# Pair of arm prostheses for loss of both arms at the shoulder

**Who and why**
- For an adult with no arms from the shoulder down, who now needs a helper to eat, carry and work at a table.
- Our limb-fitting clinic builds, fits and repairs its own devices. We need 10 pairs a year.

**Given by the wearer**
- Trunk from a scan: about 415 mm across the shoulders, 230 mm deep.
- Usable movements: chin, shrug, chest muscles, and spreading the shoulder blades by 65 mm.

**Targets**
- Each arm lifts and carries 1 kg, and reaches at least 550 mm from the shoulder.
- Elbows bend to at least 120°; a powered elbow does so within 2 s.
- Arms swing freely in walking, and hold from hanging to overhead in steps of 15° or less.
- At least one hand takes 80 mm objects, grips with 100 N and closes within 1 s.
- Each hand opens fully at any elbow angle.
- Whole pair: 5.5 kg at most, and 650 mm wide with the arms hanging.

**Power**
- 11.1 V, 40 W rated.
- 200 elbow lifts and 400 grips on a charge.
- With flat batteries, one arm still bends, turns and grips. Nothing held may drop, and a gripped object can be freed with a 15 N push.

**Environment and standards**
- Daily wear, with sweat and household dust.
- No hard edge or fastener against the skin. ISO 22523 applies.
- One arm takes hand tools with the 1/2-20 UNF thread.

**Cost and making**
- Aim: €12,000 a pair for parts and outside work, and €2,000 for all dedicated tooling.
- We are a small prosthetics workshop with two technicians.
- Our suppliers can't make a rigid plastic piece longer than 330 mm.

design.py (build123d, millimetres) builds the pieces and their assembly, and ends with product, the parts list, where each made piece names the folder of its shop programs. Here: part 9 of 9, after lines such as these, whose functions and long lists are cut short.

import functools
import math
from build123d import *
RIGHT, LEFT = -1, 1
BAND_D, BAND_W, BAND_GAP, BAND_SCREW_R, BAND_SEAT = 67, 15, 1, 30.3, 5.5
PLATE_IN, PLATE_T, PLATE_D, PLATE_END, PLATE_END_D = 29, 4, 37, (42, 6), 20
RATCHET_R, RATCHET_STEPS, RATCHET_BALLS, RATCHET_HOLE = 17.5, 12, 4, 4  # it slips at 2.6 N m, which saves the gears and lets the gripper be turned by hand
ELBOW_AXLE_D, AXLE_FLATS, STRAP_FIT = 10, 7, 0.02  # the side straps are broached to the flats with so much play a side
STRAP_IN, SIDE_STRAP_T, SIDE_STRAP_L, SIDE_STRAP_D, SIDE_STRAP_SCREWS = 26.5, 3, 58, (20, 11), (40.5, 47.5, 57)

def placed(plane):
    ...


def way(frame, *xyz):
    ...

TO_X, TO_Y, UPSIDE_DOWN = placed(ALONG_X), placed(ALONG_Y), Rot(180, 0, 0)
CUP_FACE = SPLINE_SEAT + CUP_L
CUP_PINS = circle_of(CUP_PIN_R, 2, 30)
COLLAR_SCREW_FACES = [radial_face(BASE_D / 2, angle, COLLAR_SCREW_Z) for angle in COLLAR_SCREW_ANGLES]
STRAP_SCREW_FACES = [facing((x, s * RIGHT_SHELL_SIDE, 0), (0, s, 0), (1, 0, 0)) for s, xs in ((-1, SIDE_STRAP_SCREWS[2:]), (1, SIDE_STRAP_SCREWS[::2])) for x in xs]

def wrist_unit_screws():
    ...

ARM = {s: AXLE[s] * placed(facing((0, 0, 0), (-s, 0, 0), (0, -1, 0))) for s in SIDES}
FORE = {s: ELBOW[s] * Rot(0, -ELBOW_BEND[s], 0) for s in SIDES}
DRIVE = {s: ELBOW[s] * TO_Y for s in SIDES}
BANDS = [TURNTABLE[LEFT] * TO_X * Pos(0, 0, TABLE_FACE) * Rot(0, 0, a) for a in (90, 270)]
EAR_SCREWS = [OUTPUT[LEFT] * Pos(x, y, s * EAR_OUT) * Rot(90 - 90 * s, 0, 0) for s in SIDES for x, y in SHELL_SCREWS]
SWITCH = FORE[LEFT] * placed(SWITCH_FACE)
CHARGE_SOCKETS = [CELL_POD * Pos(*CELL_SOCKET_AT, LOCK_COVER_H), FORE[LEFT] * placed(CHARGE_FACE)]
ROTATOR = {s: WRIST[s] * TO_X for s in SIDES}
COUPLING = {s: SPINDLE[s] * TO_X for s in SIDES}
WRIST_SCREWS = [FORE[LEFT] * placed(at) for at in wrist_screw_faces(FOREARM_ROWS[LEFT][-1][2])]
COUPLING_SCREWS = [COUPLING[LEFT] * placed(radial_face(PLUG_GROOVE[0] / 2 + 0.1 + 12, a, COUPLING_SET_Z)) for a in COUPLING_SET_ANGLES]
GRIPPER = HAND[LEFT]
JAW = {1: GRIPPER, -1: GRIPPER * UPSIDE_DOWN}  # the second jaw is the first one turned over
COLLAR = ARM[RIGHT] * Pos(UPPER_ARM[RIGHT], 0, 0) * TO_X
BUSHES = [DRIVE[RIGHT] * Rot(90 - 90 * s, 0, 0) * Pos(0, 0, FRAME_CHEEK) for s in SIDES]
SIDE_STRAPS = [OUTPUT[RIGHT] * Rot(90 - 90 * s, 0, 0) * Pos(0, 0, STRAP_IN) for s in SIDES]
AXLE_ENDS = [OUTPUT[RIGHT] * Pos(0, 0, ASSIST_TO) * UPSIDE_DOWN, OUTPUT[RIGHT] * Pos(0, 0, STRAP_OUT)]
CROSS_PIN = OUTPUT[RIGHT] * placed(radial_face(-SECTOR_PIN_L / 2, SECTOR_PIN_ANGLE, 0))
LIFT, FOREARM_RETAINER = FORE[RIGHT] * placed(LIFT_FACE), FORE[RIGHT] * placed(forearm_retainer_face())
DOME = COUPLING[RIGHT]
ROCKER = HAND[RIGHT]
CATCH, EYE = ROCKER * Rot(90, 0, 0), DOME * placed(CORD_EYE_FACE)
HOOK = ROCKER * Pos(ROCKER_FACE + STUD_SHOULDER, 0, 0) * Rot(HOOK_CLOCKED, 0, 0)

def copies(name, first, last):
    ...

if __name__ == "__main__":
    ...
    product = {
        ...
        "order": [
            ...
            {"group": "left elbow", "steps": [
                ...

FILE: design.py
                *[{"put": [f"Countersunk screw M3x6-{k}"], "from": way(at, 0, 0, 1), "travel": 15} for k, at in enumerate(EAR_SCREWS, 1)],
                {"put": ["Switch case-1", "Switch rocker-1"], "from": way(SWITCH, 0, 0, 1), "travel": 25},
                {"put": ["Cable tie-1"], "in_place": "tied"},
                {"put": ["Charging socket-2"], "from": way(CHARGE_SOCKETS[1], 0, 0, 1), "travel": 15},
                {"put": ["Insert M3x4-9", "Insert M3x4-10"], "from": way(FORE[LEFT], 0, 0, 1), "travel": 15},
                {"put": ["Controller board-1"], "from": way(FORE[LEFT], 0, 0, 1), "travel": 45},
                {"put": [*copies("Tapping screw 2.2x6.5", 1, 4)], "from": way(FORE[LEFT], 0, 0, 1), "travel": 45},
                {"group": "battery", "steps": [
                    {"put": ["Battery case-1"]},
                    {"put": ["Battery pack-1"], "from": way(FORE[LEFT], 0, 0, -1), "travel": 25},
                ]},
                {"put": ["@battery"], "from": way(FORE[LEFT], 0, 0, 1), "travel": 32},
                {"put": ["Button screw M3x8-1", "Button screw M3x8-2"], "from": way(FORE[LEFT], 0, 0, 1), "travel": 15},
            ]},
            {"put": ["Left collar-1"], "from": way(ARM[LEFT], 1, 0, 0), "travel": 20},
            {"put": ["@left elbow"], "from": way(ARM[LEFT], 1, 0, 0), "travel": 20},
            *[{"put": [f"Clamp band-{k}"], "from": way(at, 0, 1, 0), "travel": 40} for k, at in enumerate(BANDS, 1)],
            *[{"put": [f"Cap screw M3x12-{k}"], "from": way(at, 0, 0, 1), "travel": 25} for k, at in enumerate([band * Pos(BAND_SCREW_R, BAND_SEAT, 0) * TO_Y for band in BANDS], 7)],
            {"group": "wrist rotator", "steps": [
                {"put": ["Rotator cup-1"]},
                {"put": ["Wrist motor-1", "Wrist motor shaft-1"], "from": way(ROTATOR[LEFT], 0, 0, -1), "travel": 20},
                {"put": [*copies("Cap screw M2.5x6", 1, 4)], "from": way(ROTATOR[LEFT], 0, 0, 1), "travel": 40},
                {"group": "wrist spindle", "steps": [
                    {"put": ["Rotator nose-1"]},
                    {"put": ["Rotator bearing inner ring-1", "Rotator bearing outer ring-1"], "from": way(ROTATOR[LEFT], 0, 0, -1), "travel": 20},
                    {"put": ["Rotator bearing inner ring-2", "Rotator bearing outer ring-2"], "from": way(ROTATOR[LEFT], 0, 0, -1), "travel": 20},
                    {"put": ["Wrist spindle-1"], "from": way(ROTATOR[LEFT], 0, 0, 1), "travel": 32},
                    {"put": ["Circlip-1"], "from": way(ROTATOR[LEFT], 0, 0, -1), "travel": 20},
                    {"put": ["Slip ring rotor-1", "Slip ring brushes-1"], "from": way(ROTATOR[LEFT], 0, 0, -1), "travel": 20},
                    {"put": ["Coaxial socket-1"], "from": way(ROTATOR[LEFT], 0, 0, 1), "travel": 20},
                    {"put": copies("Ball plunger", 1, RATCHET_BALLS), "from": way(ROTATOR[LEFT], 0, 0, 1), "travel": 15},
                ]},
                {"put": ["@wrist spindle"], "from": way(ROTATOR[LEFT], 0, 0, 1), "travel": 30},
                {"put": ["Set screw M4x4-1"], "from": way(COUPLING[LEFT], 1, 0, 0), "travel": 20},
            ]},
            {"put": ["@wrist rotator"], "from": way(ROTATOR[LEFT], 0, 0, 1), "travel": 95},
            *[{"put": [f"Countersunk screw M3x8-{k}"], "from": way(at, 0, 0, 1), "travel": 15} for k, at in enumerate(WRIST_SCREWS, 9)],
            {"group": "gripper", "steps": [
                {"put": ["Bottom plate-1"]},
                {"put": ["Release foot bush-1"], "from": way(GRIPPER, 0, 0, 1), "travel": 10},
                {"put": ["Pivot nut-1"], "from": way(GRIPPER, 0, 0, 1), "travel": 15},
                {"put": [*copies("Hardened pin 4x35", 1, 3)], "from": way(GRIPPER, 0, 0, 1), "travel": 15},
                {"group": "grip drive", "steps": [
                    {"put": ["Drive carriage-1"]},
                    {"group": "lead screw", "steps": [
                        {"put": ["Lead screw-1"]},
                        {"put": ["Thrust washer-1"], "from": way(GRIPPER, -1, 0, 0), "travel": 15},
                        {"put": ["Thrust race-1", "Thrust cage-1"], "from": way(GRIPPER, 1, 0, 0), "travel": 45},
                    ]},
                    {"put": ["@lead screw"], "from": way(GRIPPER, 0, 0, 1), "travel": 35},
                    {"put": ["Screw bush-1"], "from": way(GRIPPER, 1, 0, 0), "travel": 35},
                    {"put": ["Grip motor-1", "Grip motor shaft-1"], "from": way(GRIPPER, -1, 0, 0), "travel": 35},
                    {"put": [*copies("Cap screw M2.5x6", 5, 8)], "from": way(GRIPPER, -1, 0, 0), "travel": 45},
                    {"put": ["Lead nut-1"], "from": way(GRIPPER, 1, 0, 0), "travel": 32},
                    {"group": "release cam", "steps": [
                        {"put": ["Release shaft-1"]},
                        {"put": ["Release needles-1"], "from": way(GRIPPER, 0, 0, -1), "travel": 25},
                        {"put": ["Release roller-1"], "from": way(GRIPPER, 0, 0, -1), "travel": 25},
                        {"put": ["Release collar-1"], "from": way(GRIPPER, 0, 0, -1), "travel": 25},
                    ]},
                    {"put": ["@release cam"], "from": way(GRIPPER, 0, -1, 0), "travel": 20},
                ]},
                {"put": ["@grip drive"], "from": way(GRIPPER, 0, 0, 1), "travel": 45},
                {"group": "outer jaw", "steps": [
                    {"put": ["Jaw shell-1"]},
                    {"put": ["Jaw lever-1"], "from": way(JAW[1], 0, -1, 0), "travel": 35},
                    {"group": "outer finger", "steps": [
                        {"put": ["Outer finger-1"]},
                        {"put": ["Finger pad-1"], "from": way(JAW[1], 0, -1, 0), "travel": 10},
                        {"put": ["Jaw link-1"], "from": way(JAW[1], -1, 0, 0), "travel": 30},
                        {"put": ["Hardened pin 3x14-5"], "from": way(GRIPPER, 0, 0, 1), "travel": 20},
                    ]},
                    {"put": ["@outer finger"], "from": way(JAW[1], 0.977, -0.213, 0), "travel": 60},
                    {"put": ["Hardened pin 4x20-1"], "from": way(GRIPPER, 0, 0, 1), "travel": 30},
                ]},
                {"put": ["@outer jaw"], "from": way(JAW[1], 0.47, 0.88, 0), "travel": 30},
                {"put": ["Link spacer-1", "Link spacer-2"], "from": way(JAW[1], 0.6, -0.8, 0), "travel": 10},
                {"group": "inner jaw", "steps": [
                    {"put": ["Jaw shell-2"]},
                    {"put": ["Jaw lever-2"], "from": way(JAW[-1], 0, -1, 0), "travel": 35},
                    {"group": "inner finger", "steps": [
                        {"put": ["Inner finger-1"]},
                        {"put": ["Finger pad-2"], "from": way(JAW[-1], 0, -1, 0), "travel": 10},
                        {"put": ["Jaw link-2"], "from": way(JAW[-1], -1, 0, 0), "travel": 30},
                        {"put": ["Hardened pin 3x14-6"], "from": way(GRIPPER, 0, 0, 1), "travel": 20},
                    ]},
                    {"put": ["@inner finger"], "from": way(JAW[-1], 0.977, -0.213, 0), "travel": 60},
                    {"put": ["Hardened pin 4x20-2"], "from": way(GRIPPER, 0, 0, 1), "travel": 30},
                ]},
                {"put": ["@inner jaw"], "from": way(JAW[-1], 0.47, 0.88, 0), "travel": 30},
                {"put": ["Link spacer-3", "Link spacer-4"], "from": way(JAW[-1], 0.6, -0.8, 0), "travel": 10},
                {"put": [*copies("Gripper post", 1, 5)], "from": way(GRIPPER, 0, 0, 1), "travel": 35},
                {"put": [*copies("Countersunk screw M3x8", 12, 16)], "from": way(GRIPPER, 0, 0, -1), "travel": 15},
                {"put": ["Hardened pin 3x22-1", "Hardened pin 3x22-2"], "from": way(GRIPPER, 0, 0, 1), "travel": 30},
                {"group": "top plate", "steps": [
                    {"put": ["Top plate-1"]},
                    {"put": ["Release bush-1"], "from": way(GRIPPER, 0, 0, 1), "travel": 10},
                ]},
                {"put": ["@top plate"], "from": way(GRIPPER, 0, 0, 1), "travel": 20},
                {"put": [*copies("Countersunk screw M3x8", 17, 21)], "from": way(GRIPPER, 0, 0, 1), "travel": 15},
                {"put": ["O-ring 5x1.5-1"], "from": way(GRIPPER, 0, 0, 1), "travel": 15},
                {"put": ["Wheel spring-1"], "from": way(GRIPPER, 0, 0, 1), "travel": 15},
                {"put": ["Hand wheel-1"], "from": way(GRIPPER, 0, 0, 1), "travel": 15},
                {"put": ["Gripper cover-1"], "from": way(GRIPPER, 0, 0, 1), "travel": 50},
                {"put": ["Button screw M3x6-9", "Button screw M3x6-10"], "from": way(GRIPPER, 0, 0, 1), "travel": 15},
                {"put": ["Release arm-1"], "from": way(GRIPPER, 0, 0, 1), "travel": 10},
                {"put": ["Release lever-1"], "from": way(GRIPPER, 0, 0, 1), "travel": 10},
                {"group": "wrist shoe", "steps": [
                    {"put": ["Wrist shoe-1"]},
                    {"put": ["Coaxial plug-1"], "from": way(ROTATOR[LEFT], 0, 0, -1), "travel": 15},
                    {"put": ["Lead bush-1"], "from": way(ROTATOR[LEFT], 0, 0, 1), "travel": 10},
                    {"put": ["Hardened pin 3x8-3"], "from": way(GRIPPER, 0, 0, 1), "travel": 15},
                    {"put": ["Wrist friction disc-1"], "from": way(GRIPPER, 0, 0, 1), "travel": 15},
                ]},
                {"put": ["@wrist shoe"], "from": way(GRIPPER, 0, 0, -1), "travel": 50},
                {"put": ["Wrist spring-1"], "from": way(GRIPPER, 0, 0, -1), "travel": 15},
                {"put": ["Button screw M4x8-3"], "from": way(GRIPPER, 0, 0, -1), "travel": 20},
            ]},
            {"put": ["@gripper"], "from": way(ROTATOR[LEFT], 0, 0, 1), "travel": 20},
            *[{"put": [f"Set screw M4x12-{k}"], "from": way(at, 0, 0, 1), "travel": 20} for k, at in enumerate(COUPLING_SCREWS, 1)],
            {"group": "right elbow", "steps": [
                {"put": ["Elbow frame-1"]},
                *[{"put": [f"Elbow bush-{k}"], "from": way(at, 0, 0, 1), "travel": 15} for k, at in enumerate(BUSHES, 1)],
                {"put": ["Lock sector-1"], "from": way(DRIVE[RIGHT], 1, 0, 0), "travel": 45},
                {"put": ["Hardened pin 4x28-1"], "from": way(DRIVE[RIGHT], 0, 0, 1), "travel": 35},
                {"put": ["Lock bar-1"], "from": way(DRIVE[RIGHT], -1, 0, 0), "travel": 15},
                {"put": ["Bar spring-1"], "from": way(DRIVE[RIGHT], -1, 0, 0), "travel": 30},
                {"put": ["Elbow base-1"], "from": way(DRIVE[RIGHT], -1, 0, 0), "travel": 35},
                {"put": [*copies("Countersunk screw M4x12", 1, 4)], "from": way(DRIVE[RIGHT], -1, 0, 0), "travel": 20},
                {"put": ["Hardened pin 4x10-2"], "from": way(DRIVE[RIGHT], -1, 0, 0), "travel": 15},
                {"put": ["Turntable washer-1"], "from": way(DRIVE[RIGHT], -1, 0, 0), "travel": 25},
                {"put": ["Right collar-1"], "from": way(DRIVE[RIGHT], -1, 0, 0), "travel": 25},
                {"put": ["Turntable spring-1"], "from": way(DRIVE[RIGHT], -1, 0, 0), "travel": 25},
                {"put": ["Turntable nut-1"], "from": way(DRIVE[RIGHT], -1, 0, 0), "travel": 25},
                {"put": ["Cable anchor-1"], "from": way(DRIVE[RIGHT], -1, 0, 0), "travel": 25},
                {"put": ["Elbow cap-1"], "from": way(DRIVE[RIGHT], 1, 0, 0), "travel": 55},
                {"put": ["Cap screw M3x8-7"], "from": way(DRIVE[RIGHT], 0, 1, 0), "travel": 25},
                {"put": ["Elbow axle-1"], "from": way(DRIVE[RIGHT], 0, 0, -1), "travel": 62},
                {"put": ["Hardened pin 4x30-1"], "from": way(CROSS_PIN, 0, 0, 1), "travel": 50},
                *[{"put": [f"Side strap-{k}"], "from": way(at, 0, 0, 1), "travel": 25} for k, at in enumerate(SIDE_STRAPS, 1)],
                {"put": ["Right forearm shell-1"], "from": way(FORE[RIGHT], 1, 0, 0), "travel": 60},
                *[{"put": [f"Countersunk screw M3x5-{k}"], "from": way(at, 0, 0, 1), "travel": 15} for k, at in enumerate([FORE[RIGHT] * placed(face) for face in STRAP_SCREW_FACES], 1)],
                {"group": "lift bracket", "steps": [
                    {"put": ["Lift bracket-1"]},
                    *[{"put": [copy], "from": way(LIFT, 0, 0, 1), "travel": 15} for copy in ["Dowel 2x10-2", "Lift sheave-1", "Pulley screw-2"]],
                ]},
                {"put": ["@lift bracket"], "from": way(LIFT, 0, 0, 1), "travel": 15},
                {"put": ["Button screw M3x10-13", "Button screw M3x10-14"], "from": way(LIFT, 0, 0, 1), "travel": 15},
                {"put": ["Assist case-1", "Assist arbor-1"], "from": way(DRIVE[RIGHT], 0, 0, -1), "travel": 25},
                {"put": ["Cord guide-1"], "from": way(DRIVE[RIGHT], 0, 0, -1), "travel": 20},
                {"put": ["Cap screw M3x10-1"], "from": way(DRIVE[RIGHT], 0, 0, -1), "travel": 15},
                *[{"put": [f"Axle washer-{k}"], "from": way(at, 0, 0, 1), "travel": 15} for k, at in enumerate(AXLE_ENDS, 1)],
                *[{"put": [f"Button screw M4x8-{k}"], "from": way(at, 0, 0, 1), "travel": 15} for k, at in enumerate([end * Pos(0, 0, 1) for end in AXLE_ENDS], 4)],
                {"put": ["Insert M3x4-11", "Insert M3x4-12"], "from": way(FOREARM_RETAINER, 0, 0, 1), "travel": 10},
                {"put": ["Cable retainer-5"], "from": way(FOREARM_RETAINER, 0, 0, 1), "travel": 15},
                {"put": ["Button screw M3x6-11", "Button screw M3x6-12"], "from": way(FOREARM_RETAINER, 0, 0, 1), "travel": 15},
            ]},
            {"put": ["@right elbow"], "from": way(ARM[RIGHT], 1, 0, 0), "travel": 40},
            *[{"put": [f"Countersunk screw M3x6-{k}"], "from": way(at, 0, 0, 1), "travel": 15} for k, at in enumerate([COLLAR * placed(face) for face in COLLAR_SCREW_FACES], 7)],

            {"group": "right wrist", "steps": [
                {"put": ["Wrist housing-1"]},
                {"put": ["Wrist bearing inner ring-1", "Wrist bearing outer ring-1"], "from": way(DOME, 0, 0, 1), "travel": 25},
                {"put": ["Wrist bearing inner ring-2", "Wrist bearing outer ring-2"], "from": way(DOME, 0, 0, -1), "travel": 25},
                {"put": ["Dowel 2x8-3"], "from": way(DOME, 0, 0, 1), "travel": 12},
                {"group": "wrist dome", "steps": [
                    {"put": ["Wrist dome-1"]},
                    {"put": ["Cord drum-1"], "from": way(DOME, 0, 0, -1), "travel": 42},
                ]},
                {"put": ["@wrist dome"], "from": way(DOME, 0, 0, 1), "travel": 42},
                {"put": ["E-clip-1"], "from": way(DOME, 0, 0, -1), "travel": 15},
                {"put": ["Return spring-1"], "from": way(DOME, 0, 0, -1), "travel": 20},
                {"put": ["E-clip-2"], "from": way(DOME, 0, 0, -1), "travel": 20},
                {"put": ["Spring stud-1"], "from": way(DOME, 0, 0, -1), "travel": 20},
                {"put": ["Index pin-1"], "from": way(DOME, 0, 0, -1), "travel": 32},
                {"put": ["Index spring-1"], "from": way(DOME, 0, 0, -1), "travel": 25},
                {"put": ["Adjuster-1"], "from": way(DOME, 0, 0, -1), "travel": 15},
                {"put": ["Wrist rocker-1"], "from": way(DOME, 0, 0, 1), "travel": 30},
                {"put": ["Dowel 6x30-1"], "from": way(ROCKER, 0, 0, -1), "travel": 38},
                {"put": ["Catch spring-1"], "from": way(ROCKER, 0, 0, 1), "travel": 20},
                {"group": "wrist catch", "steps": [
                    {"put": ["Wrist catch-1"]},
                    {"put": ["Push washer-1"], "from": way(ROCKER, 0, 0, 1), "travel": 10},
                ]},
                {"put": ["@wrist catch"], "from": way(ROCKER, 0, 0, 1), "travel": 20},
                {"put": ["Dowel 2x20-1"], "from": way(CATCH, 0, 0, 1), "travel": 28},
                {"put": ["Drive stud-1"], "from": way(ROCKER, 0, -1, 0), "travel": 12},
                {"put": ["Band spacer-1"], "from": way(ROCKER, 0, -1, 0), "travel": 20},
                {"put": ["Button screw M3x16-1"], "from": way(ROCKER, 0, -1, 0), "travel": 20},
                {"put": ["Cord eye-1"], "from": way(EYE, 0, 0, 1), "travel": 12},
                {"put": ["Wrist band-1"], "in_place": "wound"},
            ]},
            {"put": ["@right wrist"], "from": way(DOME, 0, 0, 1), "travel": 45},
            *[{"put": [f"Countersunk screw M3x8-{k}"], "from": way(at, 0, 0, 1), "travel": 15} for k, at in enumerate([FORE[RIGHT] * face for face in wrist_unit_screws()], 22)],
            {"group": "hook", "steps": [
                {"put": ["Fixed finger-1"]},
                {"put": ["Hook stud-1"], "from": way(HOOK, -1, 0, 0), "travel": 15},
                {"put": ["Hook nut-1"], "from": way(HOOK, -1, 0, 0), "travel": 15},
                {"put": ["Hook lining-1"], "from": way(HOOK, 0, 0, 1), "travel": 10},
                {"group": "moving finger", "steps": [
                    {"put": ["Moving finger-1"]},
                    {"put": ["Hook lining-2"], "from": way(HOOK, 0, 0, -1), "travel": 10},
                ]},
                {"put": ["@moving finger"], "from": way(HOOK, 0, 1, 0), "travel": 20},
                {"put": ["Hook screw-1"], "from": way(HOOK, 0, 1, 0), "travel": 20},
                {"put": ["Hook band-1"], "in_place": "wound"},
                {"put": ["Hook band-2"], "in_place": "wound"},
                {"put": ["Outer hook band-1"], "in_place": "wound"},
                {"put": ["Outer hook band-2"], "in_place": "wound"},
            ]},
            {"put": ["@hook"], "from": way(DOME, 0, 0, 1), "travel": 20},
        ],
        # Nothing is bolted down: the wearer's trunk carries the two sockets
        "stands": False,
        "mounted": ["Right socket-1", "Left socket-1"],
        # Each axle lies in its yoke while the two pin holes are reamed
        "tolerances": {
            "Output hub": {"features": [{"at": [x, y, (CUP_FACE + PLATE_IN) / 2], "position": 0.03} for x, y in CUP_PINS]},
            "Elbow axle": {"features": [{"at": [0, s * AXLE_FLATS / 2, end * (STRAP_IN + SIDE_STRAP_T / 2)], "place": 0.012} for s in (-1, 1) for end in (-1, 1)]},
            "together": [["Shoulder yoke", "Shoulder axle"], ["Top plate", "Bottom plate"]],
        },
        "spec": {"grams": 4800, "volts": 11.1, "watts": 40, "mates": [["Wrist rocker-1", "1/2-20"]]},
    }
